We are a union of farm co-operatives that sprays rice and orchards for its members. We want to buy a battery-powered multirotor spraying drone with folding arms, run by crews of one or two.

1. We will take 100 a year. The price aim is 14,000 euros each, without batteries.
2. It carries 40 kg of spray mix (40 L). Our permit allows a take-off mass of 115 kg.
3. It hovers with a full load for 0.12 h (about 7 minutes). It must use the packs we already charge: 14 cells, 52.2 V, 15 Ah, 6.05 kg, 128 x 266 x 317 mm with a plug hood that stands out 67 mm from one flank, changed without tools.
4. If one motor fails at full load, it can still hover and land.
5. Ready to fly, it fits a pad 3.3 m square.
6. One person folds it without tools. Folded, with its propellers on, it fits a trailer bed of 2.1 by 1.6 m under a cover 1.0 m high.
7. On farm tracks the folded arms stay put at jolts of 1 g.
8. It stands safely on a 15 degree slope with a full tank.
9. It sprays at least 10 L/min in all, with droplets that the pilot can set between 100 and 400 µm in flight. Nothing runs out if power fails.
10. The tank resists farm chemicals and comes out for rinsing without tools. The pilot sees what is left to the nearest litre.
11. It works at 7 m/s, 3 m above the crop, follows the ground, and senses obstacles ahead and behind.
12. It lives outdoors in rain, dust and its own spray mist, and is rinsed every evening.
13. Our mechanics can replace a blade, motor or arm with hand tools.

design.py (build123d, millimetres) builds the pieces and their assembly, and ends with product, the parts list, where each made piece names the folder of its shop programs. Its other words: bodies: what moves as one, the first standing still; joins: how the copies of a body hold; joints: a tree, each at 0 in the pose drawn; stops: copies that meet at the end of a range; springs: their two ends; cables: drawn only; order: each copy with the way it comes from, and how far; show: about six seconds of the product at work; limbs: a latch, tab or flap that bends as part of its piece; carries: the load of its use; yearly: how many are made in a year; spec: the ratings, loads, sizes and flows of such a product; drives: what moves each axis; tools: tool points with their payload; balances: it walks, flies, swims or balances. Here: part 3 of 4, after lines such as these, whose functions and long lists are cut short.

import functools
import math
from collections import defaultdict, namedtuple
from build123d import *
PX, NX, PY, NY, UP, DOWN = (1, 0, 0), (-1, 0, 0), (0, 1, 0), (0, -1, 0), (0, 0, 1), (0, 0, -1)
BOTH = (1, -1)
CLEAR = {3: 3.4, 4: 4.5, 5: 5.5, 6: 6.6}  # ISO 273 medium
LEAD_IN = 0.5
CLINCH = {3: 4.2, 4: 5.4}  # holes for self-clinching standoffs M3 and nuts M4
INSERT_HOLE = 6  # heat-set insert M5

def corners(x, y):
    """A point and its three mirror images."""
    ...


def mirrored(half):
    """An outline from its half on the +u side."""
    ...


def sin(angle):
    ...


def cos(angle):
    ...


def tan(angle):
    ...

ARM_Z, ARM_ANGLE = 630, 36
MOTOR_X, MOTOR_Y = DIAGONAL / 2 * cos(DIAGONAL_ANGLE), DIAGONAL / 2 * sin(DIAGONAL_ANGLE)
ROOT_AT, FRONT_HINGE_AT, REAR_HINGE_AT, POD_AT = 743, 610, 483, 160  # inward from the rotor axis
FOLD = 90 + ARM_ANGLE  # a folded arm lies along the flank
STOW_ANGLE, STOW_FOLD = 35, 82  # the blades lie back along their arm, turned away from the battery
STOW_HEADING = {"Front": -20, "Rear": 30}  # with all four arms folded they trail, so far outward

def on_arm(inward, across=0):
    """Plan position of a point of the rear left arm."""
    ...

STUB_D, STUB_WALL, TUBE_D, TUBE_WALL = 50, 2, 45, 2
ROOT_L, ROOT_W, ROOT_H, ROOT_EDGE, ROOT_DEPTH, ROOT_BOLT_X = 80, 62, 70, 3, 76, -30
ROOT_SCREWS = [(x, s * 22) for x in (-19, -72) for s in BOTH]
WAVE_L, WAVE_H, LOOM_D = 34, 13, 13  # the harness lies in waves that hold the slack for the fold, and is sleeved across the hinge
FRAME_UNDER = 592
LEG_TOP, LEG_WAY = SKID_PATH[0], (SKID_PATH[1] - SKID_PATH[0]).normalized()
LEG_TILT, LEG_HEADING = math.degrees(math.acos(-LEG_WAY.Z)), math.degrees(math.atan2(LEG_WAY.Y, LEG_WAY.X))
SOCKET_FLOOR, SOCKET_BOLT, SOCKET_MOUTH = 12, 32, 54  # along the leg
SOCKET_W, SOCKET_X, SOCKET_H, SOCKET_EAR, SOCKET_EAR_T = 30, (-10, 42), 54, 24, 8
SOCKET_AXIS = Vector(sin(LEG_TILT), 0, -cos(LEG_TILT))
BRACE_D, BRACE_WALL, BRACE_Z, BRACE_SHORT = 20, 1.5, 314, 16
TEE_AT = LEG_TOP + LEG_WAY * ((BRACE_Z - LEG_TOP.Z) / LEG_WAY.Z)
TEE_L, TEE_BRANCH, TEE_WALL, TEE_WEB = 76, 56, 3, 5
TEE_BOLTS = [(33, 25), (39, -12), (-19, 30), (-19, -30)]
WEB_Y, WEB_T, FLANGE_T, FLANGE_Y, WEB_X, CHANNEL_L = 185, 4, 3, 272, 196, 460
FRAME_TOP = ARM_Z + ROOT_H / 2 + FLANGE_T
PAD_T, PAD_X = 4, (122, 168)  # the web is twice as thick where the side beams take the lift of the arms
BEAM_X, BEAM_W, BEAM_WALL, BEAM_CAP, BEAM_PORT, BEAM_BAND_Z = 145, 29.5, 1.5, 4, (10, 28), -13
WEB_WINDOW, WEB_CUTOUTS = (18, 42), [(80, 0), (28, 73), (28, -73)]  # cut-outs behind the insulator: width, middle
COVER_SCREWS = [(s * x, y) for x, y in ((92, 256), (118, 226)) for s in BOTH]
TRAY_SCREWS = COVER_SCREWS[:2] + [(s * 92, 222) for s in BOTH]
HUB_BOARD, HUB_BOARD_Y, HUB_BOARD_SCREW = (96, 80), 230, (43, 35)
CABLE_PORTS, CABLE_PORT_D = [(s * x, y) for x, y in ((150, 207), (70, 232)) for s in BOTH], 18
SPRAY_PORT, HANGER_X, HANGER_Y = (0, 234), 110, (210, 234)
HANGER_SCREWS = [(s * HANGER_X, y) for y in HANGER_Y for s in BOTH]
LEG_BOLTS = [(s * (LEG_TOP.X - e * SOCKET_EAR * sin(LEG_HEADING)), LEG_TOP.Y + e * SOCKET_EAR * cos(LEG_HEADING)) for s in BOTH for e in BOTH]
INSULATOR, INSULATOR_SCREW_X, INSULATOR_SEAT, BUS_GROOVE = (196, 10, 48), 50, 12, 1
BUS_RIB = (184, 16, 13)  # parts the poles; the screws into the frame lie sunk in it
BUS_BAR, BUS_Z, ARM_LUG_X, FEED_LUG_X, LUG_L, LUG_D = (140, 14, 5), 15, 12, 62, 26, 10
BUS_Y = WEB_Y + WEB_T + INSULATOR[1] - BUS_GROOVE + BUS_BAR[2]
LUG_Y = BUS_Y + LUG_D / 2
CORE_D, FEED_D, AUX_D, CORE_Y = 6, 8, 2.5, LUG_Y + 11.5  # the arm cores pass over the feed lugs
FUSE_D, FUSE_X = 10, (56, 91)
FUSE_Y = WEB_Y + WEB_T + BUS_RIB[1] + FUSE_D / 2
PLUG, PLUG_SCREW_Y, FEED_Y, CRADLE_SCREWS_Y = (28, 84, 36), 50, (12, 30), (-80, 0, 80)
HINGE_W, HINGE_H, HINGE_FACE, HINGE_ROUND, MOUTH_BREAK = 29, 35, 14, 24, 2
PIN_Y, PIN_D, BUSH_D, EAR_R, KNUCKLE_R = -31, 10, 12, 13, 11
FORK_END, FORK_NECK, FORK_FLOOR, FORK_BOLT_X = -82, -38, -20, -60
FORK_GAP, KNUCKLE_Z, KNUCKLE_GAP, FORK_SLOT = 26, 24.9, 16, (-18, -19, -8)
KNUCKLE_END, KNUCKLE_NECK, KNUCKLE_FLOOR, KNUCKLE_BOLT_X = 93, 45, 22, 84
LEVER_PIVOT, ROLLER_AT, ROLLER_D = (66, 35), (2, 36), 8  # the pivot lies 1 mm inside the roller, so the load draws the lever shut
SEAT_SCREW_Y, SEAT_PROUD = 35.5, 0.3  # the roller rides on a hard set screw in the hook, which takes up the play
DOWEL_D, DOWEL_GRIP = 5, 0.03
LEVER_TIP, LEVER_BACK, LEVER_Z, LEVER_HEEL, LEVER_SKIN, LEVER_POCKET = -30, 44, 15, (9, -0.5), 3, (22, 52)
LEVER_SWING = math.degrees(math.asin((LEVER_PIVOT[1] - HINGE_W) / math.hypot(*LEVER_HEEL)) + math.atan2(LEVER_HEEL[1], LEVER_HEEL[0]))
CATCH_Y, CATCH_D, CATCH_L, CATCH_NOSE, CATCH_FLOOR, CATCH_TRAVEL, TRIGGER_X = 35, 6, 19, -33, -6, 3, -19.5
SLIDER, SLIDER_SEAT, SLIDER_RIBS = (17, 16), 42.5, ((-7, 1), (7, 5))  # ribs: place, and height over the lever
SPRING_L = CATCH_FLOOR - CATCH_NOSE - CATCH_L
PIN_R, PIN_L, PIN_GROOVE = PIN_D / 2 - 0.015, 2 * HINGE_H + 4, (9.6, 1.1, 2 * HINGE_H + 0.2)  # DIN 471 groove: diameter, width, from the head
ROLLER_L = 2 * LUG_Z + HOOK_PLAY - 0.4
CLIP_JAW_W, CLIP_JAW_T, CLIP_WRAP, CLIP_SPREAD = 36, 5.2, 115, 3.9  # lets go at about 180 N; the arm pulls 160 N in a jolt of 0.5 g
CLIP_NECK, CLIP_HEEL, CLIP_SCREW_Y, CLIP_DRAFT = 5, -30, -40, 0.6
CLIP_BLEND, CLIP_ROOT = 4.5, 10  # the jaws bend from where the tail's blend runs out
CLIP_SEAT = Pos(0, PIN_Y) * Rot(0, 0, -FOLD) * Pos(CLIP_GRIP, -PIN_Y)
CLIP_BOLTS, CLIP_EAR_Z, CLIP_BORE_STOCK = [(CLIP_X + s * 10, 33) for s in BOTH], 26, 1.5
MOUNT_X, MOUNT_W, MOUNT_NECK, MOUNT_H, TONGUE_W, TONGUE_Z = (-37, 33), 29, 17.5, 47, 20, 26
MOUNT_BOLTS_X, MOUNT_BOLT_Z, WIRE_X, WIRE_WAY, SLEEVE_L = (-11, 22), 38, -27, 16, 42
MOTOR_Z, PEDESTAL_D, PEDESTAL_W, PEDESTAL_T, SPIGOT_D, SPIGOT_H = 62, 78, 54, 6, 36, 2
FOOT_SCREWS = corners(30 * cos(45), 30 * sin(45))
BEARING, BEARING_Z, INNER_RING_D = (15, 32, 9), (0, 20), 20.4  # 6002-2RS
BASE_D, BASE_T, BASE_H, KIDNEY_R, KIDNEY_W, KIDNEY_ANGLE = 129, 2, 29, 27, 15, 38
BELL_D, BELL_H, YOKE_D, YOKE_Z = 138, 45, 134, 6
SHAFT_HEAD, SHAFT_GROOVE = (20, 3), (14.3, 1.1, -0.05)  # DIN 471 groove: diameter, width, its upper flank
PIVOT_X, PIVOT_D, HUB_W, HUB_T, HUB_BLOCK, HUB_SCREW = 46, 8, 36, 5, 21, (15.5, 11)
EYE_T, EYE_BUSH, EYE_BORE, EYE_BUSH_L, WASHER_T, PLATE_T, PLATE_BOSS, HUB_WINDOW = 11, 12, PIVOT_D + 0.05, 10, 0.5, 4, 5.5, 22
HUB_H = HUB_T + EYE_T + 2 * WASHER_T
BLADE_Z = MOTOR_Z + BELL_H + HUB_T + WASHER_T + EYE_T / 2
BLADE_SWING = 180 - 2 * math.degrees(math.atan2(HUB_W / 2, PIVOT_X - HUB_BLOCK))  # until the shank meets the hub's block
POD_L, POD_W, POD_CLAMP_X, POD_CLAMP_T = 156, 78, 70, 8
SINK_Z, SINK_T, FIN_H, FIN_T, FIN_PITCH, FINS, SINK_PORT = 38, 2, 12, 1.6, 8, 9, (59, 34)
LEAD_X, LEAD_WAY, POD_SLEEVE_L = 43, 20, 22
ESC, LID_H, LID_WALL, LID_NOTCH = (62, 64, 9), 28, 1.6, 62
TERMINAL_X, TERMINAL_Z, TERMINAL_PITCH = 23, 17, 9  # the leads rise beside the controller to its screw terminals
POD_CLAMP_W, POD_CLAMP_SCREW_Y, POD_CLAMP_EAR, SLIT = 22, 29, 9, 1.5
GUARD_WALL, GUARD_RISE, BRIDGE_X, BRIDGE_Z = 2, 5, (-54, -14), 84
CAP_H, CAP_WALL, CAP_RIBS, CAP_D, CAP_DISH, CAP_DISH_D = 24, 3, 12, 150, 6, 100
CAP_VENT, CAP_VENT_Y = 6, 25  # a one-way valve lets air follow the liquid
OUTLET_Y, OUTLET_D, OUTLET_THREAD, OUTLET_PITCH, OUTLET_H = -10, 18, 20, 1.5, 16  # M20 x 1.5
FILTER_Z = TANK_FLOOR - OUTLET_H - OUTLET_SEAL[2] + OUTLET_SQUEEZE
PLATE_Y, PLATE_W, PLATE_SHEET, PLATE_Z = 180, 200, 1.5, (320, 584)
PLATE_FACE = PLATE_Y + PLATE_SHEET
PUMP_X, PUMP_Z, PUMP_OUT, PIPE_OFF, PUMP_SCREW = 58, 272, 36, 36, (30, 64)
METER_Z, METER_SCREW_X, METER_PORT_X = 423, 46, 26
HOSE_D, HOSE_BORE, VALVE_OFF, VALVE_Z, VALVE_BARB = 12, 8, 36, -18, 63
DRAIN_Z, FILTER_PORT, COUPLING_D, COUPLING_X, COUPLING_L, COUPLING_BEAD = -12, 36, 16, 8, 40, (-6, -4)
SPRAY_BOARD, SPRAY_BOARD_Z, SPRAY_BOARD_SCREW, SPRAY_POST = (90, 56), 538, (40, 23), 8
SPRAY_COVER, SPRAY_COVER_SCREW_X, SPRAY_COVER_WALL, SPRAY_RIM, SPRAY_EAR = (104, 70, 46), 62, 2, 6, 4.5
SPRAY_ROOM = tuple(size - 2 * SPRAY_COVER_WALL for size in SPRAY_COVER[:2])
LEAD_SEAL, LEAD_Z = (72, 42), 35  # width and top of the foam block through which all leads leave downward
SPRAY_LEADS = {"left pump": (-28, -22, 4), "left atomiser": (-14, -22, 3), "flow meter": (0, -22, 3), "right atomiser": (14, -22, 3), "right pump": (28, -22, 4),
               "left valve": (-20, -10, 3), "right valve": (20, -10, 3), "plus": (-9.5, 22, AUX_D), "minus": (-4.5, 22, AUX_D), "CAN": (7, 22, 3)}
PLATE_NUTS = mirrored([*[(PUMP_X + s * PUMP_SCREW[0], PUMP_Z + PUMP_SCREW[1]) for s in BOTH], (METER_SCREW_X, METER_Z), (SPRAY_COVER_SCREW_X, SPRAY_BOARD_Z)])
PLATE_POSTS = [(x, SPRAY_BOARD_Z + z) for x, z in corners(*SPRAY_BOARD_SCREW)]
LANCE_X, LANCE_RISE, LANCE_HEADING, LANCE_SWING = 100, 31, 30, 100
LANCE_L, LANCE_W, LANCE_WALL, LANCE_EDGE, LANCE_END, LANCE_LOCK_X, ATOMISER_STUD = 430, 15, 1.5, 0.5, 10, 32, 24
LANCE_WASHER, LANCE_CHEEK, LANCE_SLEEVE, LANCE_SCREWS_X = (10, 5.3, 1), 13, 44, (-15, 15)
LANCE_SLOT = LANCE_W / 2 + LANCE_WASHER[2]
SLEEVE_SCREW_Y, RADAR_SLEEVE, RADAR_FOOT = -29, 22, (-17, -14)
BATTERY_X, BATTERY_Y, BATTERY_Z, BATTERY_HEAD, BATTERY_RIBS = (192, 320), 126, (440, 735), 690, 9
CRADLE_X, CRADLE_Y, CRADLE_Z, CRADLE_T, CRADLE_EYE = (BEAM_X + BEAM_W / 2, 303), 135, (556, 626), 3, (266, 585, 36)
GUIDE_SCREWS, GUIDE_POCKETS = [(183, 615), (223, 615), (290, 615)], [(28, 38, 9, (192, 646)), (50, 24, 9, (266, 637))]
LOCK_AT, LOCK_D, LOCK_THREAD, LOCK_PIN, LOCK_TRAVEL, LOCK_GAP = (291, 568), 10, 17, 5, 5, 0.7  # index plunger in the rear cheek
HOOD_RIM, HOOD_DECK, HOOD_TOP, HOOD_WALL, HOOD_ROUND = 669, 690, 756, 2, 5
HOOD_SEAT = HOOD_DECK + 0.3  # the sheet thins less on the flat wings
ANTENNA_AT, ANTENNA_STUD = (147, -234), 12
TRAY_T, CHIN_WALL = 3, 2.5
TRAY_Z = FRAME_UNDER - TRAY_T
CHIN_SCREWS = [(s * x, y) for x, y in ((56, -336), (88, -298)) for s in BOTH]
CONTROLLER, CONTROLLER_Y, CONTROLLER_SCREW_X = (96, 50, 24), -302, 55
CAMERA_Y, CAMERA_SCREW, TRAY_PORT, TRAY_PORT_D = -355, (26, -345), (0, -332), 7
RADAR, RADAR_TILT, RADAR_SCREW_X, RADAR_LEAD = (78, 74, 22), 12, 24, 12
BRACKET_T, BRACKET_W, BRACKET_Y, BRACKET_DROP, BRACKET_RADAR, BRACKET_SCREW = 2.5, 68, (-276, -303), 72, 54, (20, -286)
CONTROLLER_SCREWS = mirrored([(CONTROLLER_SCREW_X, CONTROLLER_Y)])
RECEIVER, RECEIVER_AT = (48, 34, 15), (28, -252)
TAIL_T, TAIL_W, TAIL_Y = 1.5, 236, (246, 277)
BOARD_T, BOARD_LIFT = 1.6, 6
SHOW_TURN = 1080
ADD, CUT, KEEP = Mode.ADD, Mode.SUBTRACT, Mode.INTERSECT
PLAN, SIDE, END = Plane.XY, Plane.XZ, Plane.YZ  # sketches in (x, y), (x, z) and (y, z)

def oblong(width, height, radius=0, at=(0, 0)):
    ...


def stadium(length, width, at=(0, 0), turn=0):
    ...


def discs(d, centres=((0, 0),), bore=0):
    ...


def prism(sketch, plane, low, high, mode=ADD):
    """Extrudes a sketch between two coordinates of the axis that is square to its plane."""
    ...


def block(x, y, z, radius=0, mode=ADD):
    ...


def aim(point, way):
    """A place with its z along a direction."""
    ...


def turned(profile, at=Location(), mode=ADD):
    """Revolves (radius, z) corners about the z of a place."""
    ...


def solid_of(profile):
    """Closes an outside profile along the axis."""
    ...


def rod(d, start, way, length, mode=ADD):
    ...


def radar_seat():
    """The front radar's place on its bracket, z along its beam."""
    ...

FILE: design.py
def make_outlet_filter():
    """The self-closing socket of the hose coupling points to +y."""
    with BuildPart() as unit:
        turned(solid_of([(OUTLET_THREAD / 2, 12), (OUTLET_THREAD / 2, 0), (22, 0), (22, 2 * DRAIN_Z)]))
        rod(COUPLING_D + 6, (0, 0, DRAIN_Z), PY, FILTER_PORT)
        prism(discs(14), PLAN, DRAIN_Z - 7, 12, CUT)
        rod(COUPLING_D, (0, 0, DRAIN_Z), PY, FILTER_PORT, CUT)
        prism(discs(COUPLING_D + 0.8, [(0, DRAIN_Z)]), SIDE, *[FILTER_PORT + y for y in COUPLING_BEAD], CUT)
    return unit.part


def make_hose_coupling():
    barbs = mirrored([(COUPLING_X, 0)])
    with BuildPart() as plug:
        prism(discs(COUPLING_D), SIDE, -14, 0)
        prism(discs(COUPLING_D + 0.7), SIDE, *COUPLING_BEAD)
        prism(stadium(2 * COUPLING_X + 20, 20), SIDE, 0, COUPLING_L - 18)
        prism(discs(HOSE_D, barbs), SIDE, 0, COUPLING_L)
        prism(discs(COUPLING_D - 4), SIDE, -14, 4, CUT)
        prism(stadium(2 * COUPLING_X + 13, 13), SIDE, 4, COUPLING_L - 22, CUT)
        prism(discs(HOSE_BORE, barbs), SIDE, 4, COUPLING_L, CUT)
    return plug.part

def make_pump_body():
    """Inlet below, outlet beside the motor, foot toward -y."""
    with BuildPart() as pump:
        turned(solid_of([(20, 92), (23, 89), (23, 24), (31, 24), (31, 0), (HOSE_D / 2, 0), (HOSE_D / 2, -18)]))
        block((-8, 8), (0, PUMP_OUT + 8), (2, 20), 4)
        rod(HOSE_D, (0, PUMP_OUT, 20), UP, 18)
        block((-14, 14), (-PIPE_OFF, 0), (PUMP_SCREW[1] - 14, PUMP_SCREW[1] + 14))
        prism(oblong(2 * PUMP_SCREW[0] + 12, 28, 4, (0, PUMP_SCREW[1])), SIDE, -PIPE_OFF, 4 - PIPE_OFF)
        prism(discs(CLEAR[4], mirrored([PUMP_SCREW])), SIDE, -PIPE_OFF, 4 - PIPE_OFF, CUT)
        turned(solid_of([(4.03, 40), (4.03, 18), (27, 18), (27, 4), (HOSE_BORE / 2, 4), (HOSE_BORE / 2, -18)]), mode=CUT)
        rod(HOSE_BORE + 1, (0, 0, 11), PY, PUMP_OUT + 5, CUT)
        rod(HOSE_BORE, (0, PUMP_OUT, 11), UP, 27, CUT)
    return pump.part


def make_pump_impeller():
    with BuildPart() as impeller:
        turned(solid_of([(4, 39.9), (4, 17.9), (23, 17.9), (23, 15)]))
        with BuildSketch(PLAN.offset(11)):  # a star of vanes over the side channel
            with PolarLocations(16, 12):
                Rectangle(13, 2)
        extrude(amount=4)
    return impeller.part


def make_flow_meter():
    with BuildPart() as meter:
        block((-38, 38), (-PIPE_OFF, PUMP_OUT + 14), (-20, 20), 4)
        prism(stadium(2 * METER_SCREW_X + 12, 16), SIDE, -PIPE_OFF, 4 - PIPE_OFF)
        prism(discs(HOSE_D, mirrored([(METER_PORT_X, PUMP_OUT)])), PLAN, -36, 36)
        prism(discs(HOSE_BORE, mirrored([(METER_PORT_X, PUMP_OUT)])), PLAN, -36, 36, CUT)
        prism(discs(CLEAR[4], mirrored([(METER_SCREW_X, 0)])), SIDE, -PIPE_OFF, 4 - PIPE_OFF, CUT)
    return meter.part


def make_atomiser_motor():
    """Hangs by its stud; the shut-off valve lies toward -y."""
    with BuildPart() as unit:
        turned(solid_of([(3, ATOMISER_STUD), (3, 0), (18, 0), (21, -3), (21, -46), (14, -56)]))
        block((-12, 12), (-VALVE_OFF - 11, 0), (-36, -6), 4)
        rod(HOSE_D, (0, -VALVE_BARB, VALVE_Z), PY, 18)
        rod(HOSE_BORE, (0, -VALVE_BARB, VALVE_Z), PY, VALVE_BARB - 5, CUT)
        rod(6, (0, -9, VALVE_Z), DOWN, 56 + VALVE_Z, CUT)
        rod(6.06, (0, 0, -56), UP, 20, CUT)
    return unit.part


def make_atomiser_disc():
    with BuildPart() as disc:
        turned(solid_of([(3, -36.1), (3, -56.1), (5, -56.1), (5, -64), (36, -64), (36, -66), (10, -70)]))
        with BuildSketch(PLAN.offset(-64)):
            with PolarLocations(25, 16):
                Rectangle(20, 1.2)
        extrude(amount=4)
    return disc.part


# ======== Standard parts ========
def ring(outside, bore, height):
    with BuildPart() as part:
        prism(discs(outside, bore=bore), PLAN, 0, height)
    return part.part


def hexagon(across_flats):
    with BuildSketch() as sketch:
        RegularPolygon(across_flats / 2, 6, major_radius=False)
    return sketch.sketch


def make_cap_screw(d, length):
    """ISO 4762."""
    head, key = {3: (5.5, 2.5), 4: (7, 3), 5: (8.5, 4), 6: (10, 5)}[d]
    with BuildPart() as screw:
        turned(solid_of([(0.45 * head, d), (head / 2, 0.9 * d), (head / 2, 0), (d / 2, 0), (d / 2, -length)]))
        prism(hexagon(key), PLAN, 0.45 * d, d, CUT)
    return screw.part


def make_button_screw(d, length):
    """ISO 7380."""
    head, high, key = {3: (5.7, 1.65, 2), 4: (7.6, 2.2, 2.5), 5: (9.5, 2.75, 3), 6: (10.5, 3.3, 4)}[d]
    with BuildPart() as screw:
        turned(solid_of([(0.62 * key, high), (head / 2, 0.3 * high), (head / 2, 0), (d / 2, 0), (d / 2, -length)]))
        prism(hexagon(key), PLAN, 0.4 * high, high, CUT)
    return screw.part


def make_lock_nut(d):
    """ISO 10511."""
    flats, body, high = {4: (7, 3.2, 5), 5: (8, 4.7, 6.2), 6: (10, 5.2, 7)}[d]
    with BuildPart() as nut:
        prism(hexagon(flats), PLAN, 0, body)
        prism(discs(0.9 * flats), PLAN, body, high)
        prism(discs(d), PLAN, 0, high, CUT)
    return nut.part


def make_thin_nut(d):
    """ISO 4035, fine pitch."""
    with BuildPart() as nut:
        prism(hexagon({10: 16, 12: 18}[d]), PLAN, 0, d / 2)
        prism(discs(d), PLAN, 0, d / 2, CUT)
    return nut.part


def make_blade_bolt():
    """ISO 7379, 8 x 20."""
    with BuildPart() as bolt:
        turned(solid_of([(6.5, 25.5), (6.5, 20), (4, 20), (4, 0), (2.3, 0), (2.3, -2.6), (3, -2.6), (3, -11)]))
        prism(hexagon(4), PLAN, 22.2, 25.5, CUT)
    return bolt.part


def make_standoff(d, length):
    flats, stud = {3: (5.5, 6), 4: (7, 8)}[d]
    with BuildPart() as standoff:
        prism(hexagon(flats), PLAN, 0, length)
        prism(discs(d), PLAN, -stud, 0)
        prism(discs(d), PLAN, max(1, length - 9), length, CUT)
    return standoff.part


def make_circlip(groove, lug, back):
    """DIN 471, 1 thick, as it sits in its groove."""
    with BuildPart() as clip:
        prism(discs(groove + 1.6 * back, [(0, 0.2 * back)]), PLAN, 0, 1)
        block((-1.3 * lug, 1.3 * lug), (-groove / 2 - 0.9 * lug, 0), (0, 1), 1)
        prism(discs(groove), PLAN, 0, 1, CUT)
        block((-0.4 * lug, 0.4 * lug), (-groove, 0), (0, 1), mode=CUT)
        prism(discs(1.5, mirrored([(0.85 * lug, -groove / 2 - 0.4 * lug)])), PLAN, 0, 1, CUT)
    return clip.part


def make_hinge_bush():
    with BuildPart() as bush:
        turned([(PIN_D / 2, 1), (9, 1), (9, 0), (BUSH_D / 2, 0), (BUSH_D / 2, -7.4), (BUSH_D / 2 - 0.2, -8), (PIN_D / 2, -8)])
    return bush.part


def make_latch_dowel():
    """ISO 8734, 5 x 30."""
    with BuildPart() as dowel:
        prism(discs(DOWEL_D), PLAN, 0, 2 * LEVER_Z)
        chamfer(dowel.edges().filter_by(GeomType.CIRCLE), LEAD_IN)
    return dowel.part


def make_grommet(hole, bore):
    r = hole / 2
    with BuildPart() as grommet:
        turned([(bore / 2, 0.9), (r + 2, 0.9), (r + 2, 0), (r, 0), (r, -FLANGE_T), (r + 1, -FLANGE_T), (r, -FLANGE_T - 1.5), (bore / 2, -FLANGE_T - 1.5)])
    return grommet.part


def make_oval_grommet():
    width, length = WEB_WINDOW
    with BuildPart() as grommet:
        prism(stadium(length, width, turn=90), SIDE, -PAD_T, WEB_T)
        prism(stadium(length + 4, width + 4, turn=90), SIDE, WEB_T, WEB_T + 1)
        prism(stadium(length - 1.6, width - 1.6, turn=90), SIDE, -PAD_T, WEB_T + 1, CUT)
    return grommet.part


def make_clinch_nut():
    with BuildPart() as nut:
        turned([(2, 2), (3.95, 2), (3.95, 0), (CLINCH[4] / 2, 0), (CLINCH[4] / 2, -0.9), (2, -0.9)])
    return nut.part


def make_seat_screw():
    """ISO 4026 M6 x 8."""
    with BuildPart() as screw:
        turned(solid_of([(3, 0), (3, -7), (2, -8)]))
        prism(hexagon(3), PLAN, -3, 0, CUT)
    return screw.part


def make_vent_valve():
    r = CAP_VENT / 2
    with BuildPart() as valve:
        turned([(r - 1, 1), (r + 2, 1), (r + 2, 0), (r, 0), (r, -CAP_WALL), (r + 0.7, -CAP_WALL), (r, -5), (1, -10), (0, -10), (0, -9), (r - 1, -5)])
    return valve.part


def make_threaded_insert():
    with BuildPart() as insert:
        prism(discs(INSERT_HOLE, bore=5), PLAN, -8, 0)
    return insert.part


# ======== Where the copies go, what holds them, and in which order ========
places, bodies = defaultdict(list), defaultdict(list, frame=[])
joins, joints, stops, drives, springs, limbs, cables = [], [], [], [], [], [], []


def put(piece, place=Location(), body="frame"):
    """Places a copy and gives its name."""
    places[piece].append(place)
    bodies[body].append(f"{piece}-{len(places[piece])}")
    return bodies[body][-1]


def fit(piece, place, seats, head, body="frame"):
    """Places a screw or nut on each seat, with its head toward one side."""
    return [put(piece, place * aim(seat, head), body) for seat in seats]


def spot(place, point):
    return [round(v, 3) for v in (place * Pos(*point)).position]


def way(place, direction):
    return [round(v, 6) for v in ((place * Pos(*direction)).position - place.position).normalized()]


def step(copies, place, side, travel):
    return {"put": [copies] if isinstance(copies, str) else copies, "from": way(place, side), "travel": travel}


def fasten(piece, place, seats, head, body="frame", travel=25):
    return step(fit(piece, place, seats, head, body), place, head, travel)


def group(name, steps, place, side, travel):
    return [{"group": name, "steps": steps}, step("@" + name, place, side, travel)]


def pressed(piece, into, place, seats, head):
    """Presses a self-clinching fastener or a heat-set insert into each seat."""
    pressing = fasten(piece, place, seats, head, travel=10)
    joins.extend([copy, into, "press"] for copy in pressing["put"])  # the sheet flows into an undercut, or plastic melts into a knurl
    return pressing


def joint(name, on, moves, place, at, axis, kind="hinge", **more):
    joints.append({"name": name, "type": kind, "on": on, "moves": moves, "at": spot(place, at), "axis": way(place, axis), **more})


def run(body, points, radius):
    """The points and directions of a cable along rounded corners."""
    points = [Vector(*p) for p in points]
    ways = [(b - a).normalized() for a, b in zip(points, points[1:])]
    knots = [(points[0], ways[0])]
    for corner, before, after in zip(points[1:], ways, ways[1:]):
        reach = max(2, radius * tan(before.get_angle(after) / 2))
        knots += [(corner - before * reach, before), (corner + after * reach, after)]
    knots.append((points[-1], ways[-1]))
    apart = [k for k, after in zip(knots, knots[1:]) if (after[0] - k[0]).dot(k[1]) > 0.5] + knots[-1:]
    return [[body, [round(v, 2) for v in p], [round(v, 4) for v in w]] for p, w in apart]


def cable(d, finish, *runs, thickest=0):
    """A cable bends at three diameters of the thickest one in its bundle."""
    cables.append({"d": d, "finish": finish, "through": [knot for body, points in runs for knot in run(body, points, 3.1 * max(d, thickest))]})


def lead(d, finish, points, sx=1, sy=1):
    cable(d, finish, ("frame", [(sx * x, sy * y, z) for x, y, z in points]))


HERE, FLIP = Location(), Rot(180, 0, 0)
REAR, FRONT = Pos(0, 0, ARM_Z), Pos(0, 0, ARM_Z) * Rot(0, 0, 180)
RED, BLACK, GREY, HOSE, BRAID = "#8a1410 silicone", "black silicone", "dark grey rubber", "clear hose", "black braided nylon"


def centre_frame():
    steps = [{"put": [put("Side beam", Pos(side * BEAM_X, 0, ARM_Z)) for side in BOTH]}]
    for name, end, upper, lower in (("front beam", FRONT, COVER_SCREWS, TRAY_SCREWS), ("rear beam", REAR, COVER_SCREWS[:2], COVER_SCREWS[:2] + HANGER_SCREWS)):
        web, beam = WEB_Y + WEB_T, put("Cross beam", end)
        insulator = put("Bus insulator", end * Pos(0, web, 0))
        nuts = [pressed("Clinch nut", beam, end, [(*p, ROOT_H / 2) for p in upper], DOWN),
                pressed("Clinch nut", beam, end, [(*p, -ROOT_H / 2) for p in lower], UP)]
        steps += [*group(name, [{"put": [beam]}, *nuts], end, PY, 30),
                  fasten("Beam screw, thread lock", end, [(s * BEAM_X + x, web, z) for s in BOTH for x, z in corners(*BEAM_PORT)], PY),
                  step(insulator, end, PY, 140),
                  fasten("Insulator screw, thread lock", end, [(s * INSULATOR_SCREW_X, web + INSULATOR_SEAT, 0) for s in BOTH], PY),
                  step([put("Bus bar", end * Pos(0, BUS_Y - BUS_BAR[2], s * BUS_Z) * Rot(-90, 0, 0)) for s in BOTH], end, PY, 130),
                  fasten("Bar screw, thread lock", end, [(0, BUS_Y, s * BUS_Z) for s in BOTH], PY)]
        posts = [(s * x, z * BUS_Z) for x in (ARM_LUG_X, FEED_LUG_X) for s in BOTH for z in BOTH]
        steps += [step([put("Cable lug", end * Pos(x, BUS_Y, z) * Rot(-90, 0, 180 * (x < 0))) for x, z in posts], end, PY, 130),
                  fasten("Terminal screw, thread lock", end, [(x, BUS_Y + 2, z) for x, z in posts], PY),
                  step([put("Fuse holder", end * Pos(0, FUSE_Y, 0) * Rot(0, 0, 90 - 90 * s)) for s in BOTH], end, PY, 130)]
        joins.extend([holder, insulator, "glue"] for holder in steps[-1]["put"])
    for piece, beam, end, seats, side in (("Grommet", "Cross beam-1", FRONT, [(*p, FRAME_TOP - ARM_Z) for p in CABLE_PORTS], UP),
                                          ("Blind grommet", "Cross beam-2", REAR, [(*p, FRAME_TOP - ARM_Z) for p in CABLE_PORTS], UP),
                                          ("Grommet", "Cross beam-2", REAR, [(*SPRAY_PORT, FRAME_UNDER - ARM_Z)], DOWN)):
        steps.append(fasten(piece, end, seats, side))
        joins.extend([copy, beam, "snap"] for copy in steps[-1]["put"])
    for k, end in enumerate((FRONT, REAR)):
        steps.append(step([put("Oval grommet", end * Pos(side * BEAM_X, WEB_Y, 0)) for side in BOTH], end, PY, 140))
        joins.extend([copy, f"Cross beam-{k + 1}", "glue"] for copy in steps[-1]["put"])
    for side in BOTH:
        flank, top = Rot(0, 0, 90 - 90 * side), ARM_Z + ROOT_H / 2
        steps += [step(put("Battery socket", flank * Pos(BEAM_X, 0, top)), HERE, UP, 20),
                  fasten("Unit screw, locking patch", flank, [(BEAM_X, s * PLUG_SCREW_Y, top + 4) for s in BOTH], UP),
                  step(put("Battery cradle", flank), flank, PX, 90),
                  fasten("Cradle screw, thread lock", flank, [(CRADLE_X[0] + CRADLE_T, y, ARM_Z + BEAM_BAND_Z) for y in CRADLE_SCREWS_Y], PX)]
        for end, guide in zip(BOTH, ("Guide left", "Guide right")):
            rail = put(guide, flank * Pos(0, end * CRADLE_Y, 0))
            inserts = pressed("Threaded insert", rail, flank, [(x, end * CRADLE_Y, z) for x, z in GUIDE_SCREWS], (0, end, 0))
            steps += [*group(rail.lower(), [{"put": [rail]}, inserts], HERE, UP, 100),
                      fasten("Cradle screw, thread lock", flank, [(x, end * (CRADLE_Y + CRADLE_T), z) for x, z in GUIDE_SCREWS], (0, end, 0), travel=14)]
        name, (x, z) = ("left" if side > 0 else "right") + " battery lock", LOCK_AT
        lock = aim((side * x, BATTERY_Y + LOCK_GAP + LOCK_THREAD, z), PY)
        plunger = [{"put": [put("Index plunger body", lock), put("Index plunger pin", lock, name)]},
                   fasten("Plunger nut", HERE, [(side * x, CRADLE_Y + CRADLE_T + LOCK_D / 2, z)], NY)]
        joint(name, "frame", name, lock, (0, 0, 0), UP, "slide", range=[0, LOCK_TRAVEL])
        steps += [*group(name, plunger, HERE, PY, 25), fasten("Plunger nut", HERE, [(side * x, CRADLE_Y, z)], NY)]
    return steps


def bus_covers():
    """They go on once the arms are wired."""
    steps = []
    for k, end in enumerate((FRONT, REAR), 1):
        web = end * Pos(0, WEB_Y + WEB_T, 0)
        seals, cover = [put("Bus seal", web * Pos(side * BUS_RIB[0] / 2, 0, 0) * Rot(0, side * 90, 0)) for side in BOTH], put("Bus cover", web)
        joins.extend([*[[seal, f"Bus insulator-{k}", "glue"] for seal in seals], [cover, f"Cross beam-{k}", "glue"]])  # silicone sealant
        steps += [step(seals, web, PY, 130), step(cover, web, PY, 140), fasten("Unit screw, locking patch", web, [(0, BUS_RIB[1] + 2, 0)], PY, travel=40)]
    return steps


def landing_gear(brace_fittings):
    loops = []
    braces = [put("Brace", Pos(0, end * TEE_AT.Y, BRACE_Z)) for end in BOTH]
    for side in BOTH:
        flank = Rot(0, 0, 90 - 90 * side)
        skid = put("Skid", flank)
        loop = [{"put": [skid]}]
        for end in BOTH:
            up = Vector(-LEG_WAY.X, -end * LEG_WAY.Y, -LEG_WAY.Z)
            normal = Vector(NX).cross(up).normalized()
            tee = flank * Plane(origin=(TEE_AT.X, end * TEE_AT.Y, TEE_AT.Z), x_dir=up.cross(normal), z_dir=normal).location
            socket = flank * Pos(LEG_TOP.X, end * LEG_TOP.Y, LEG_TOP.Z) * Rot(0, 0, end * LEG_HEADING)
            clamp, bolt = put("Brace tee", tee), SOCKET_AXIS * SOCKET_BOLT
            joins.extend([clamp, tube, "clamp"] for tube in (skid, braces[side * end < 0]))
            loop += [step(clamp, tee, PY, 360), fasten("Clamp screw, locking patch", tee, [(*p, end * TEE_WEB) for p in TEE_BOLTS], (0, 0, end)),
                     fasten("Lock nut M4", tee, [(*p, -end * TEE_WEB) for p in TEE_BOLTS], (0, 0, -end)),
                     step(put("Leg socket", socket), socket, -SOCKET_AXIS, 60),
                     fasten("Leg bolt", socket, [(bolt.X, -end * SOCKET_W / 2, bolt.Z)], (0, -end, 0), travel=45),
                     fasten("Lock nut M5", socket, [(bolt.X, end * SOCKET_W / 2, bolt.Z)], (0, end, 0))]
        loops.append(loop)
    gear = [*loops[0], *group("spray bar", [{"put": [braces[0]]}, *brace_fittings], HERE, NX, 70), step(braces[1], HERE, NX, 70),
            *group("right skid", loops[1], HERE, NX, 70)]
    steps = group("landing gear", gear, HERE, DOWN, 60)
    for end in (FRONT, REAR):
        steps.append(fasten("Socket screw", end, [(*p, FRAME_UNDER - ARM_Z - SOCKET_EAR_T) for p in LEG_BOLTS], DOWN))
        for x, y in LEG_BOLTS:  # the nuts come in between the flanges, on either side of the root block
            out = way(end, (x, 0, 0) if abs(x) > LEG_TOP.X else (-x, abs(x), 0))
            steps.append({"put": fit("Lock nut M6", end, [(x, y, -ROOT_H / 2)], UP), "path": [[0, 0, 14], [120 * v for v in out]]})
    return steps


def motor(name, arm, seat, turning):
    """One motor on its pedestal; seat and turning lie on the arm's axis, z toward the propeller."""
    fixed, rotor = seat * Pos(0, 0, MOTOR_Z), turning * Pos(0, 0, MOTOR_Z)
    base, stator = put("Motor base", fixed, arm), put("Motor stator", fixed, arm)
    bell, magnets, shaft = (put(piece, rotor, name) for piece in ("Motor bell", "Motor rotor", "Motor shaft"))
    circlip = put("Shaft circlip", rotor * Pos(0, 0, SHAFT_GROOVE[2] - 1), name)
    bearings = []
    for z, side in zip(BEARING_Z, (DOWN, UP)):
        outer, inner = put("Bearing outer ring", fixed * Pos(0, 0, z), arm), put("Bearing inner ring", rotor * Pos(0, 0, z), name)
        bearings.append(step([outer, inner], fixed, side, 25))
        joins.extend([[outer, base, "press"], [inner, shaft, "glue"]])  # the shaft slides in by hand, wet with retaining compound
    steps = [{"put": [base]}, step(stator, fixed, UP, 40), bearings[0], step(put("Bearing spacer", rotor * Pos(0, 0, BEARING[2]), name), fixed, UP, 30), bearings[1]]
    joins.extend([[stator, base, "glue"], [magnets, bell, "glue"], [shaft, bell, "press"], [circlip, shaft, "snap"]])
    joint(name, arm, name, fixed, (0, 0, 0), UP)
    drives.append({"joint": name, "by": [stator, magnets], "rated": 15, "peak": 22, "speed": 2500 * 6})
    pedestal, sleeve = put("Motor pedestal", seat, arm), put("Grommet sleeve", fixed * Pos(WIRE_X, 0, -SLEEVE_L), arm)
    joins.append([sleeve, pedestal, "glue"])
    return steps + [*group(name + " bell", [{"put": [bell]}, step(shaft, fixed, UP, 55), step(magnets, fixed, DOWN, 40)], fixed, UP, 45),
                    step(circlip, fixed, DOWN, 10), step(pedestal, fixed, DOWN, 20), step(sleeve, fixed, DOWN, 45),
                    fasten("Motor screw, thread lock", fixed, [(*p, -PEDESTAL_T) for p in FOOT_SCREWS], DOWN, arm)]


def propeller(name, turning, upright, hand):
    hub = turning * Pos(0, 0, MOTOR_Z + BELL_H)
    body, pivots = put("Propeller hub", hub, name), [side * PIVOT_X for side in BOTH]
    inner, outer = ([put("Blade washer", hub * Pos(x, 0, z), name) for x in pivots] for z in (HUB_T, HUB_H - WASHER_T))
    blades = []
    for k in range(2):
        fold, root = f"{name} blade {k + 1}", upright * Rot(0, 0, 180 * k) * Pos(PIVOT_X, 0, 0)
        wing, core, bush = put("Blade " + hand, root, fold), put("Blade core " + hand, root, fold), put("Blade bush", root * Pos(0, 0, -EYE_BUSH_L / 2), fold)
        joins.extend([[core, bush, "overmould"], [wing, core, "overmould"], [wing, bush, "overmould"]])
        joint(fold, name, fold, root, (0, 0, 0), UP, range=[-BLADE_SWING, BLADE_SWING], holds_by=[inner[k], wing])
        stops.extend({"joint": fold, "at": side * BLADE_SWING, "between": [wing, body]} for side in BOTH)
        blades += group(fold, [{"put": [bush]}, step(core, root, UP, 15), step(wing, root, UP, 30)], hub, UP, 45)
    steps = [{"put": [body]}, fasten("Blade bolt", hub, [(x, 0, 20) for x in pivots], DOWN, name, 40), step(inner, hub, UP, 35),
             *blades, step(outer, hub, UP, 35), step(put("Hub plate", hub * Pos(0, 0, HUB_H), name), hub, UP, 30),
             fasten("Lock nut M6", hub, [(x, 0, HUB_H + PLATE_BOSS) for x in pivots], UP, name)]
    return [*group(name + " propeller", steps, hub, UP, 40),
            fasten("Hub screw, thread lock", hub, [(*p, HUB_H + PLATE_T) for p in corners(*HUB_SCREW)], UP, name, 35)]


def controller_pod(arm, pod, tube):
    steps = []
    for side in (-1, 1):
        clamp = pod * Pos(side * POD_CLAMP_X, 0, 0)
        steps += [step(put("Pod clamp", clamp, arm), pod, PX, POD_AT + 120),
                  fasten("Clamp screw, locking patch", clamp, [(0, POD_CLAMP_SCREW_Y, POD_CLAMP_EAR)], UP, arm)]
        joins.append([steps[-2]["put"][0], tube, "clamp"])
    for half in (pod, pod * FLIP):
        floor = half * Pos(0, 0, SINK_Z + SINK_T)
        sink, unit = put("Heat sink", half, arm), put("Speed controller", floor, arm)
        joins.append([unit, sink, "glue"])  # heat-conducting adhesive pad
        sleeves = [put("Pod grommet", floor * Pos(side * LEAD_X, 0, -POD_SLEEVE_L), arm) for side in BOTH]
        joins.extend([sleeve, sink, "glue"] for sleeve in sleeves)
        steps += [step(sink, half, UP, 30), step(sleeves, half, UP, 30), step(unit, half, UP, 20), step(put("Controller lid", floor, arm), half, UP, 30),
                  fasten("Lid screw, thread lock", floor, [(side * POD_CLAMP_X, 0, LID_WALL) for side in BOTH], UP, arm, 40)]
    for side in BOTH:
        guard = pod * Rot(side * 90, 0, 0) * Pos(0, 0, POD_W / 2)
        steps += [step(put("Controller guard", guard, arm), guard, UP, 45),
                  fasten("Unit screw, locking patch", guard, [(*p, GUARD_WALL) for p in corners(*SINK_PORT)], UP, arm)]
    return steps


def latch(name, arm, hinge, knuckle, fork):
    """The lever with its roller, and the sprung bolt that keeps it down. Roller and bolt are greased."""
    lever_body, catch_body = name + " lever", name + " catch"
    lever, heel = put("Latch lever", hinge, lever_body), CATCH_NOSE + CATCH_L
    along = Plane(origin=(heel, CATCH_Y, 0), x_dir=PY, z_dir=NX).location
    bolt, spring = put("Catch bolt", hinge * along, catch_body), put("Catch spring", hinge * along * Pos(0, 0, -SPRING_L), lever_body)
    slider = put("Catch slider", hinge * Pos(TRIGGER_X, 0, 0), catch_body)
    trigger = [step(slider, hinge, PY, 20), fasten("Trigger screw, thread lock", hinge, [(TRIGGER_X, SLIDER_SEAT, 0)], PY, catch_body)]
    axle, pivot = (put("Latch dowel", hinge * Pos(*at, -LEVER_Z), lever_body) for at in (ROLLER_AT, LEVER_PIVOT))
    joins.extend([[axle, lever, "press"], [pivot, lever, "press"]])
    # The catch bolt holds the lever shut; open, it swings free
    joint(lever_body, arm, lever_body, hinge, (*LEVER_PIVOT, 0), DOWN, range=[0, LEVER_SWING], after={catch_body: CATCH_TRAVEL}, holds_by=[bolt, fork])
    joint(catch_body, lever_body, catch_body, hinge, (heel, CATCH_Y, 0), PX, "slide", range=[0, CATCH_TRAVEL])
    stops.extend({"joint": lever_body, "at": at, "between": [lever, knuckle]} for at in (0, LEVER_SWING))
    stops.extend({"joint": catch_body, "at": at, "between": [slider, lever]} for at in (0, CATCH_TRAVEL))
    springs.append({"copy": spring, "from": [lever_body, spot(hinge, (CATCH_FLOOR, CATCH_Y, 0))], "to": [catch_body, spot(hinge, (heel, CATCH_Y, 0))]})
    roller = put("Latch roller", hinge * Pos(*ROLLER_AT, -ROLLER_L / 2), lever_body)
    steps = [{"put": [lever]}, step(roller, hinge, PY, 20), step(axle, hinge, UP, 35)]
    through_keeper = [{"put": [copy], "path": [[(x - FORK_NECK + 0.2) * v for v in way(hinge, NX)], [30 * v for v in way(hinge, PY)]]}
                      for copy, x in ((spring, CATCH_FLOOR), (bolt, heel))]
    return roller, [*group(lever_body, steps, hinge, PY, 30), step(pivot, hinge, UP, 60), *through_keeper, *trigger]


def slack(start, end, z):
    """The corners of as many waves as fit between two places along an arm."""
    count = int((start - end) / WAVE_L)
    return [(start, z), *[(start - (k + 0.5) * WAVE_L, z + WAVE_H * (-1) ** k) for k in range(count)], (start - count * WAVE_L, z)]


def arm_harness(arm, tip, hinge_at, sx, sy):
    """Two cores to each controller and one throttle lead run inside stub, hinge and tube; three phases go on to each stator."""
    def along(inward, across, z):
        return spot(tip, (-inward, sx * sy * across, z))

    def inside(across, z, start, half, pole):
        fixed = [(ROOT_AT + ROOT_L / 2, z), *slack(ROOT_AT + 12, fork + 8, z), (fork, z)]
        outer = [(knuckle, z), *slack(knuckle - 8, pod + 28, z), (pod, z), (pod, half * terminal)]
        return (("frame", [(sx * x, sy * y, h) for x, y, h in start] + [along(inward, across, h) for inward, h in fixed]),
                (arm, [*[along(inward, across, h) for inward, h in outer], along(POD_AT + TERMINAL_X, pole * TERMINAL_PITCH, half * terminal)]))

    fork, knuckle, pod = hinge_at - FORK_BOLT_X + 10, hinge_at - KNUCKLE_BOLT_X - 10, POD_AT + LEAD_X
    mouth, terminal = ARM_LUG_X + LUG_L, SINK_Z + SINK_T + TERMINAL_Z
    for half in BOTH:
        for pole, finish in zip((-1, 1), (RED, BLACK)):
            start = [(x, y, ARM_Z + pole * BUS_Z + half * CORE_D / 2) for x, y in ((mouth, LUG_Y), (mouth + 7, LUG_Y), (mouth + 26, CORE_Y), (BUS_EXIT, CORE_Y))]
            cable(CORE_D, finish, *inside(pole * 3.1 - 1.5, half * 8, start, half, min(pole, 0)))
        cable(LOOM_D, BRAID, ("frame", [along(inward, -1.5, half * 8) for inward in (fork - 16, fork - 20)]), (arm, [along(inward, -1.5, half * 8) for inward in (knuckle + 20, knuckle + 16)]))
        for pole in (-1, 0, 1):
            u, y = -3.5 * cos(120 * pole), 3.5 * sin(120 * pole)
            phase = [(LEAD_X - POD_AT + u, terminal), (LEAD_X - POD_AT + u, 6.6 + u), (WIRE_X - u, 6.6 + u), (WIRE_X - u, MOTOR_Z + BASE_H + 0.5)]
            cable(CORE_D, RED, (arm, [spot(tip, (TERMINAL_X - POD_AT, pole * TERMINAL_PITCH, half * terminal)), *[spot(tip, (x, y, half * z)) for x, z in phase]]))
    if sy < 0:
        x, y = CABLE_PORTS[2][0] + 4, CABLE_PORTS[2][1] + 3
        start = [(BOARD_EDGE, y, HARNESS_Z), (x, y, HARNESS_Z), (x, y, ARM_Z + 16), (*on_arm(ROOT_AT + ROOT_L + 22, 6.5), ARM_Z + 8)]
    else:
        start = [*to_tail(3.5, 3, -2), (BUS_EXIT + 4, WEB_Y + 22, ARM_Z - 2), (BUS_EXIT + 4, WEB_Y + 48, ARM_Z + 4)]
    cable(3, GREY, *inside(6.5, 8, start, 1, 1), thickest=4.5)
    link = [(POD_AT + TERMINAL_X, TERMINAL_PITCH), (pod - 6, 3)]
    cable(3, GREY, (arm, [along(*p, half * terminal) for half in BOTH for p in link[::half]]))


BOARD_EDGE, HARNESS_Z, BUS_EXIT = HUB_BOARD[0] / 2 - 2, FRAME_TOP + BOARD_LIFT + BOARD_T + 3.5, INSULATOR[0] / 2 + 10
BOARD_REAR = HUB_BOARD[1] / 2 - HUB_BOARD_Y


def from_hub(dx, dy, z, plug=None):
    """From the side of the hub board or a plug at its rear, down the outer grommet and into the left side beam."""
    x, y = CABLE_PORTS[0][0] + dx, dy - CABLE_PORTS[0][1]
    start = [(BOARD_EDGE, y - 2)] if plug is None else [(plug, BOARD_REAR - 2), (plug + 8, BOARD_REAR + 3), (BOARD_EDGE + 12, BOARD_REAR + 3)]
    return [*[(*p, HARNESS_Z) for p in start], (x, y, HARNESS_Z), (x, y, ARM_Z + z), (BEAM_X + 5, 2 - WEB_Y, ARM_Z + z)]


def to_tail(dx, dy, z, plug=None):
    return [*from_hub(dx, dy, z, plug), (BEAM_X + 5, WEB_Y + 19, ARM_Z + z)]


def from_bus(pole):
    """A small feed on its way out of the bus cover: plus from its fuse, minus from a terminal screw."""
    start = [(FUSE_X[1], FUSE_Y, ARM_Z)] if pole > 0 else [(ARM_LUG_X, BUS_Y + 3.5, ARM_Z + BUS_Z - 5), (ARM_LUG_X, CORE_Y, ARM_Z)]
    x = BUS_EXIT + 1.5 * pole
    return [*start, (x, start[-1][1], ARM_Z), (x, CORE_Y + 19 + 1.5 * pole, ARM_Z)]


def from_spray_board(name):
    """From a plug, under the cover's roof and down through the lead seal."""
    x, z, _ = SPRAY_LEADS[name]
    roof = PLATE_FACE + LEAD_Z
    return [(-x, PLATE_Y + SPRAY_POST + BOARD_T + 3, SPRAY_BOARD_Z + z), (-x, roof, SPRAY_BOARD_Z + z), (-x, roof, SPRAY_BOARD_Z - SPRAY_COVER[1] / 2 - 15)]


def blades_toward(rotor, half, turn):
    """The joint values that lay both blades of a rotor side by side, so many degrees from the first blade as drawn."""
    park = turn % 180 - 90
    swing = math.copysign(STOW_FOLD, (turn - park + 180) % 360 - 180)
    return {rotor: half * park, rotor + " blade 1": swing, rotor + " blade 2": -swing}


def folding_arm(name, sx, sy, *directions):
    heading = math.degrees(math.atan2(sy * sin(ARM_ANGLE), sx * cos(ARM_ANGLE)))
    hinge_at, end = (FRONT_HINGE_AT, "Front") if sy < 0 else (REAR_HINGE_AT, "Rear")
    axis, arm, fold = Pos(sx * MOTOR_X, sy * MOTOR_Y, ARM_Z), name + " arm", name + " fold"
    tip = axis * Rot(0, 0, heading)
    hand = HERE if sx * sy > 0 else FLIP  # the same hinge serves both hands, turned over
    hinge, root = tip * Pos(-hinge_at, 0, 0) * hand, tip * Pos(-ROOT_AT, 0, 0) * hand

    def cross_bolt(place, x, half, body):
        return [fasten("Arm bolt", place, [(x, half, 0)], PY, body, 75), fasten("Lock nut M6", place, [(x, -half, 0)], NY, body, 16)]

    stub_tube, clip, fork, socket = put(end + " stub", hinge), put("Stowing clip", hinge * CLIP_SEAT), put("Hinge fork", hinge), put("Root block", root)
    collar, seat = put("Clip arm", hinge), fasten("Seat screw, thread lock", hinge, [(HINGE_FACE, SEAT_SCREW_Y, 0)], PX)
    bushes = [put("Hinge bush", hinge * aim((0, PIN_Y, side * FORK_GAP), (0, 0, -side))) for side in BOTH]
    joins.extend([[stub_tube, fork, "glue"], [stub_tube, socket, "glue"], [collar, stub_tube, "clamp"], *[[bush, fork, "press"] for bush in bushes]])
    inner = [{"put": [fork]}, step(bushes[0], hinge, DOWN, 12), step(bushes[1], hinge, UP, 12), step(stub_tube, hinge, NX, 80), seat,
             *cross_bolt(hinge, FORK_BOLT_X, HINGE_W, "frame"), step(collar, hinge, NX, 280), step(clip, hinge * CLIP_SEAT, PY, 25),
             fasten("Clamp screw, locking patch", hinge * CLIP_SEAT, [(0, CLIP_SCREW_Y, CLIP_NECK)], UP, travel=30),
             fasten("Lock nut M4", hinge * CLIP_SEAT, [(0, CLIP_SCREW_Y, -CLIP_NECK)], DOWN),
             fasten("Clip screw", hinge, [(*p, -CLIP_EAR_Z) for p in CLIP_BOLTS], DOWN, travel=70),
             fasten("Lock nut M4", hinge, [(*p, CLIP_EAR_Z) for p in CLIP_BOLTS], UP),
             step(socket, hinge, NX, 95), *cross_bolt(root, ROOT_BOLT_X, ROOT_W / 2, "frame")]
    steps = [*group(name + " stub", inner, tip, PX, 110),
             *[fasten("Root screw, thread lock", root, [(*p, side * (FRAME_TOP - ARM_Z)) for p in ROOT_SCREWS], (0, 0, side), travel=14) for side in BOTH]]

    knuckle, tube, mount = put("Hinge knuckle", hinge, arm), put(end + " arm tube", tip, arm), put("Motor mount", tip * hand, arm)
    joins.extend([[tube, knuckle, "glue"], [tube, mount, "glue"]])
    jaws = [{"name": f"{name} {level} jaw", "of": clip, "box": [[-CLIP_JAW_W, CLIP_HEEL + 1, min(z)], [CLIP_JAW_W, TUBE_D, max(z)]], "range": [0, CLIP_SPREAD],
             "at": spot(hinge * CLIP_SEAT, (0, -TUBE_D / 2, z[0])), "axis": way(hinge * CLIP_SEAT, (z[0], 0, 0))}
            for level, z in (("first", (CLIP_ROOT, HINGE_H)), ("second", (-CLIP_ROOT, -HINGE_H)))]
    limbs.extend(jaws)
    stowed = {name + " catch": CATCH_TRAVEL, name + " lever": LEVER_SWING, **{jaw["name"]: CLIP_SPREAD for jaw in jaws}}
    stow.update(stowed)
    roller, latching = latch(name, arm, hinge, knuckle, fork)
    # The latch holds the arm open; folded, it is the clip that holds it
    joint(fold, "frame", arm, hinge, (0, PIN_Y, 0), DOWN, range=[0, FOLD], after=stowed, holds_by=[roller, *seat["put"]])
    stops.extend([{"joint": fold, "at": 0, "between": [knuckle, fork]}, {"joint": fold, "at": FOLD, "between": [tube, clip]}])
    outer = [{"put": [knuckle]}, step(tube, tip, PX, 80), *cross_bolt(hinge, KNUCKLE_BOLT_X, HINGE_W, arm),
             *controller_pod(arm, tip * Pos(-POD_AT, 0, 0), tube), step(mount, tip, PX, 80),
             *[fasten("Mount screw, thread lock", tip, [(x, side * MOUNT_W, 0) for x in MOUNT_BOLTS_X], (0, side, 0), arm) for side in BOTH]]
    propellers = []
    for level, half, direction, turn in zip(("upper", "lower"), BOTH, directions, (HERE, FLIP)):
        rotor, turning = f"{name} {level} rotor", axis * Rot(0, 0, direction)
        outer += group(rotor + " motor", motor(rotor, arm, tip * turn, turning * turn), tip * turn, UP, 50)
        sense = half * sx * sy  # partners and neighbours turn opposite ways
        propellers += propeller(rotor, turning * turn, turning * Pos(0, 0, half * BLADE_Z), "CCW" if sense > 0 else "CW")
        spin[rotor] = sense * half
        stowed.update(blades_toward(rotor, half, heading + 180 - sx * sy * STOW_ANGLE - direction))
        stow.update(blades_toward(rotor, half, 90 - sx * STOW_HEADING[end] - direction))
        stow[rotor] += spin[rotor] * SHOW_TURN
        folded[end].update({fold: FOLD, rotor: stow[rotor] + half * sx * sy * FOLD})
    outer.append(fasten("Pedestal screw, thread lock", tip * hand, [(x, MOUNT_NECK, side * MOUNT_BOLT_Z) for x in MOUNT_BOLTS_X for side in BOTH], PY, arm, 40))
    pivot = Pos(*spot(hinge, (0, PIN_Y, 0))) * Pos(0, 0, HINGE_H) * FLIP
    pin, circlip = put("Hinge pin", pivot), put("Pin circlip", pivot * Pos(0, 0, PIN_GROOVE[2]))
    joins.append([circlip, pin, "snap"])
    arm_harness(arm, tip, hinge_at, sx, sy)
    return steps, [*group(arm, outer, tip, PX, 50), step(pin, HERE, UP, 90), step(circlip, HERE, DOWN, 10), *latching], propellers

def nose_and_tail():
    tray = put("Nose tray", Pos(0, 0, TRAY_Z))
    bracket = Pos(0, 0, TRAY_Z)
    radar = bracket * radar_seat()
    sensor = [{"put": [put("Radar bracket", bracket)]}, step(put("Radar", radar), radar, UP, 20),
              fasten("Cover screw, locking patch", radar, [(side * RADAR_SCREW_X, 0, -BRACKET_T) for side in BOTH], DOWN, travel=10)]
    grommet = put("Tray grommet", Pos(*TRAY_PORT, FRAME_UNDER))
    joins.append([grommet, tray, "snap"])
    steps = [{"put": [tray]}, step(grommet, HERE, UP, 10), pressed("Clinch nut", tray, HERE, [(*p, TRAY_Z) for p in CONTROLLER_SCREWS], DOWN),
             pressed("Clinch nut", tray, HERE, [(*p, FRAME_UNDER) for p in CHIN_SCREWS + mirrored([BRACKET_SCREW])], UP),
             step(put("Flight controller", Pos(0, CONTROLLER_Y, FRAME_UNDER)), HERE, UP, 20),
             fasten("Unit screw, locking patch", HERE, [(*p, FRAME_UNDER + 5) for p in CONTROLLER_SCREWS], UP),
             step(put("Camera", Pos(0, CAMERA_Y, FRAME_UNDER)), HERE, UP, 30),
             fasten("Unit screw, locking patch", HERE, [(*p, TRAY_Z) for p in mirrored([CAMERA_SCREW])], DOWN),
             *group("front radar", sensor, HERE, DOWN, 20), fasten("Cover screw, locking patch", bracket, [(*p, -BRACKET_T) for p in mirrored([BRACKET_SCREW])], DOWN)]
    receivers = [put(piece, Pos(side * RECEIVER_AT[0], RECEIVER_AT[1], FRAME_UNDER + FLANGE_T)) for side, piece in zip(BOTH, ("Radio", "RTK receiver"))]
    joins.extend([unit, "Cross beam-1", "glue"] for unit in receivers)  # on foam tape
    steps = [step(receivers, HERE, NY, 90), *group("nose tray", steps, HERE, NY, 120),
             fasten("Cover screw, locking patch", HERE, [(x, -y, TRAY_Z) for x, y in TRAY_SCREWS], DOWN)]
    board = Pos(0, -HUB_BOARD_Y, FRAME_TOP)
    hood = [{"put": [put("Nose hood")]}, fasten("Antenna", HERE, [(*p, HOOD_SEAT) for p in mirrored([ANTENNA_AT])], UP),
            fasten("Antenna nut", HERE, [(*p, HOOD_DECK - HOOD_WALL) for p in mirrored([ANTENNA_AT])], DOWN)]
    steps += [fasten("Board standoff", board, [(*p, 0) for p in corners(*HUB_BOARD_SCREW)], UP), *mount_board("Hub board", board * Pos(0, 0, BOARD_LIFT), HUB_BOARD_SCREW),
              step(put("Nose chin"), HERE, NY, 110),
              fasten("Cover screw, locking patch", HERE, [(*p, TRAY_Z - CHIN_WALL) for p in CHIN_SCREWS], DOWN),
              fasten("Hood standoff", HERE, [(x, -y, FRAME_TOP) for x, y in COVER_SCREWS], UP), *group("hood", hood, HERE, UP, 60),
              fasten("Cover screw, locking patch", HERE, [(x, -y, HOOD_SEAT) for x, y in COVER_SCREWS], UP)]
    radar = REAR * Pos(0, TAIL_Y[1], 0) * Rot(-90, 0, 0)
    tail = [{"put": [put("Tail cover", REAR)]}, step(put("Radar", radar), radar, UP, 20),
            fasten("Cover screw, locking patch", radar, [(side * RADAR_SCREW_X, 0, -TAIL_T) for side in BOTH], DOWN)]
    return steps + [*group("tail", tail, HERE, PY, 80),
                    *[fasten("Cover screw, locking patch", REAR, [(*p, side * (FRAME_TOP - ARM_Z + TAIL_T)) for p in COVER_SCREWS[:2]], (0, 0, side)) for side in BOTH]]


def mount_board(piece, seat, screw):
    return [step(put(piece, seat), seat, UP, 20), fasten("Board screw, thread lock", seat, [(*p, BOARD_T) for p in corners(*screw)], UP)]


def spray_gear():
    """Pumps, flow meter and board on their plate."""
    plate, pipe = Plane(origin=(0, PLATE_Y, 0), x_dir=NX, z_dir=PY).location, PLATE_FACE + PIPE_OFF
    sheet, face = put("Pump plate", plate), plate * Pos(0, 0, PLATE_SHEET)
    gear = [{"put": [sheet]}, pressed("Clinch nut", sheet, plate, [(*p, 0) for p in PLATE_NUTS], DOWN),
            pressed("Clinch standoff", sheet, plate, [(*p, 0) for p in PLATE_POSTS], UP) | {"from": way(plate, DOWN)}]
    for side, hand in zip(BOTH, ("left", "right")):
        pump, name = Pos(side * PUMP_X, pipe, PUMP_Z), hand + " pump"
        unit = [put("Pump body", pump), put("Pump impeller", pump, name)]
        joint(name, "frame", name, pump, (0, 0, 30), UP)
        drives.append({"joint": name, "by": unit, "rated": 0.15, "peak": 0.3, "speed": 6000 * 6})
        spin[name] = 1
        gear += [step(unit, HERE, PY, 30), fasten("Cover screw, locking patch", pump, [(s * PUMP_SCREW[0], 4 - PIPE_OFF, PUMP_SCREW[1]) for s in BOTH], PY)]
        drain, barb = FILTER_Z + DRAIN_Z, OUTLET_Y + FILTER_PORT + COUPLING_L
        lead(HOSE_D, HOSE, [(COUPLING_X, barb, drain), (COUPLING_X, barb + 10, drain), (COUPLING_X, pipe, drain + 66), (PUMP_X, pipe, PUMP_Z - 40), (PUMP_X, pipe, PUMP_Z - 18)], side)
        lead(HOSE_D, HOSE, [(PUMP_X, pipe + PUMP_OUT, PUMP_Z + 38), (PUMP_X, pipe + PUMP_OUT, PUMP_Z + 55), (METER_PORT_X, pipe + PUMP_OUT, METER_Z - 54),
                            (METER_PORT_X, pipe + PUMP_OUT, METER_Z - 36)], side)
        lead(4, BLACK, [*from_spray_board(name), (side * PUMP_X, pipe, METER_Z + 30), (side * PUMP_X, pipe, PUMP_Z + 92)])
    lead(3, GREY, [*from_spray_board("flow meter"), (0, PLATE_FACE + LEAD_Z, METER_Z + 20)])
    board = face * Pos(0, SPRAY_BOARD_Z, 0)
    gasket, seal = put("Cover gasket", board), put("Lead seal", board * Pos(0, -SPRAY_ROOM[1] / 2, 0) * Rot(90, 0, 0))
    joins.extend([[gasket, sheet, "glue"], [seal, gasket, "glue"]])
    gear += [step(put("Flow meter", Pos(0, pipe, METER_Z)), HERE, PY, 30), fasten("Cover screw, locking patch", face, [(side * METER_SCREW_X, METER_Z, 4) for side in BOTH], UP),
             *mount_board("Spray board", plate * Pos(0, SPRAY_BOARD_Z, SPRAY_POST), SPRAY_BOARD_SCREW), step(gasket, board, UP, 60), step(seal, board, UP, 60), step(put("Spray board cover", board), board, UP, 60),
             fasten("Unit screw, locking patch", board, [(side * SPRAY_COVER_SCREW_X, 0, SPRAY_EAR) for side in BOTH], UP)]
    return [*group("pump plate", gear, HERE, DOWN, 30), fasten("Cover screw, locking patch", HERE, [(*p, FRAME_UNDER - PLATE_SHEET) for p in HANGER_SCREWS], DOWN)]


def on_brace(copy, place, screws_x):
    """Draws a sleeve shut on the rear brace."""
    joins.append([copy, "Brace-1", "clamp"])
    return [fasten("Clamp screw, locking patch", place, [(x, SLEEVE_SCREW_Y, TEE_WEB) for x in screws_x], UP),
            {"put": fit("Lock nut M4", place, [(x, SLEEVE_SCREW_Y, -TEE_WEB) for x in screws_x], DOWN), "path": [[0, 0, -6.5], [0, -20, 0]]}]


def terrain_radar():
    place = Pos(0, TEE_AT.Y, BRACE_Z)
    clamp = put("Radar clamp", place)
    steps = [{"put": [clamp]}, step(put("Terrain radar", place * Pos(0, 0, RADAR_FOOT[0]) * FLIP), HERE, DOWN, 20),
             fasten("Cover screw, locking patch", place, [(side * RADAR_SCREW_X, 0, RADAR_FOOT[1]) for side in BOTH], UP)]
    return [*group("terrain radar", steps, HERE, PX, 260), *on_brace(clamp, place, [0])]


def spray_lance(side, hand):
    """It leans past upright when stowed; swung out by hand, it is locked by an index plunger."""
    name, lock, disc = hand + " lance", hand + " lance lock", hand + " spray disc"
    sleeve, rear, ahead = Pos(side * LANCE_X, TEE_AT.Y, BRACE_Z), (0, side, 0), (0, -side, 0)
    foot = sleeve * Pos(0, 0, LANCE_RISE) * Rot(0, 0, 90 - side * (90 - LANCE_HEADING))
    bar, boss = foot * Rot(0, -LANCE_SWING, 0), foot * Pos(LANCE_LOCK_X, side * (LANCE_SLOT + LOCK_THREAD), 0) * Rot(-90 * side, 0, 0)
    head = bar * Pos(LANCE_L, 0, -LANCE_W / 2) * Rot(0, 0, -90)
    bracket, lance = put("Lance bracket " + hand, sleeve), put("Spray lance", bar, name)
    washers = [put("Lance washer", foot * aim((0, s * LANCE_W / 2, 0), (0, s, 0))) for s in BOTH]
    unit = [put("Atomiser motor", head, name), put("Atomiser disc", head, disc)]
    joint(lock, "frame", lock, boss, (0, 0, 0), UP, "slide", range=[0, LOCK_TRAVEL])
    joint(name, "frame", name, foot, (0, 0, 0), PY, range=[0, LANCE_SWING], after={lock: LOCK_TRAVEL}, holds_by=[washers[0], lance])
    joint(disc, name, disc, head, (0, 0, -46), UP)
    stops.extend({"joint": name, "at": at, "between": [lance, bracket]} for at in (0, LANCE_SWING))
    drives.append({"joint": disc, "by": unit, "rated": 0.05, "peak": 0.1, "speed": 12000 * 6})
    spin[disc] = side
    nozzles[name] = spot(head, (0, -9, -55))

    def follow(d, finish, start, beside, z, end):
        """Down into a loop behind the pivot, and out along the lance, to which it is tied."""
        cable(d, finish, ("frame", [*start, *[spot(foot, (x, -side * (beside + 6), z)) for x in (z - 95, -50)]]),
              (name, [spot(bar, (x, -side * y, h)) for x, y, h in [(50, beside + 6, z), (110, beside, z), *end]]))

    port, barb, beside = PLATE_FACE + PIPE_OFF + PUMP_OUT, (LANCE_L - VALVE_BARB, 0, VALVE_Z - LANCE_W / 2), (LANCE_W + HOSE_D) / 2
    follow(HOSE_D, HOSE, [(side * METER_PORT_X, port + y, METER_Z + z) for y, z in ((0, 36), (0, 76), (84, 76))], beside, 0,
           [(barb[0] - 150, beside, 0), (barb[0] - 80, beside, VALVE_Z), (barb[0] - 15, *barb[1:]), barb])
    for plug, z, x, seat in ((" atomiser", 6, LANCE_L, 0), (" valve", -6, LANCE_L - VALVE_OFF, -6)):
        follow(3, BLACK, [*from_spray_board(hand + plug), (side * (13 - z / 3), port + 40, METER_Z + 40)], 9, z, [(x - 40, 9, z), (x, 9, max(z, 0)), (x, 9, seat - LANCE_W / 2)])
    arm = [{"put": [lance]}, step(unit, bar, DOWN, 30), fasten("Lock nut M6", bar, [(LANCE_L, 0, LANCE_W / 2)], UP, name)]
    return ([step(bracket, HERE, (side, 0, 0), 170), *on_brace(bracket, sleeve, LANCE_SCREWS_X)],
            [*group(name, arm, bar, PX, 50), step(washers, bar, PX, 50), fasten("Lance bolt", foot, [(0, side * LANCE_CHEEK, 0)], rear, travel=40),
             fasten("Lock nut M5", foot, [(0, -side * LANCE_CHEEK, 0)], ahead), step(put("Plunger nut", boss * Pos(0, 0, -LOCK_D)), foot, PX, 25),
             step([put("Index plunger body", boss), put("Index plunger pin", boss, lock)], boss, UP, 25)])
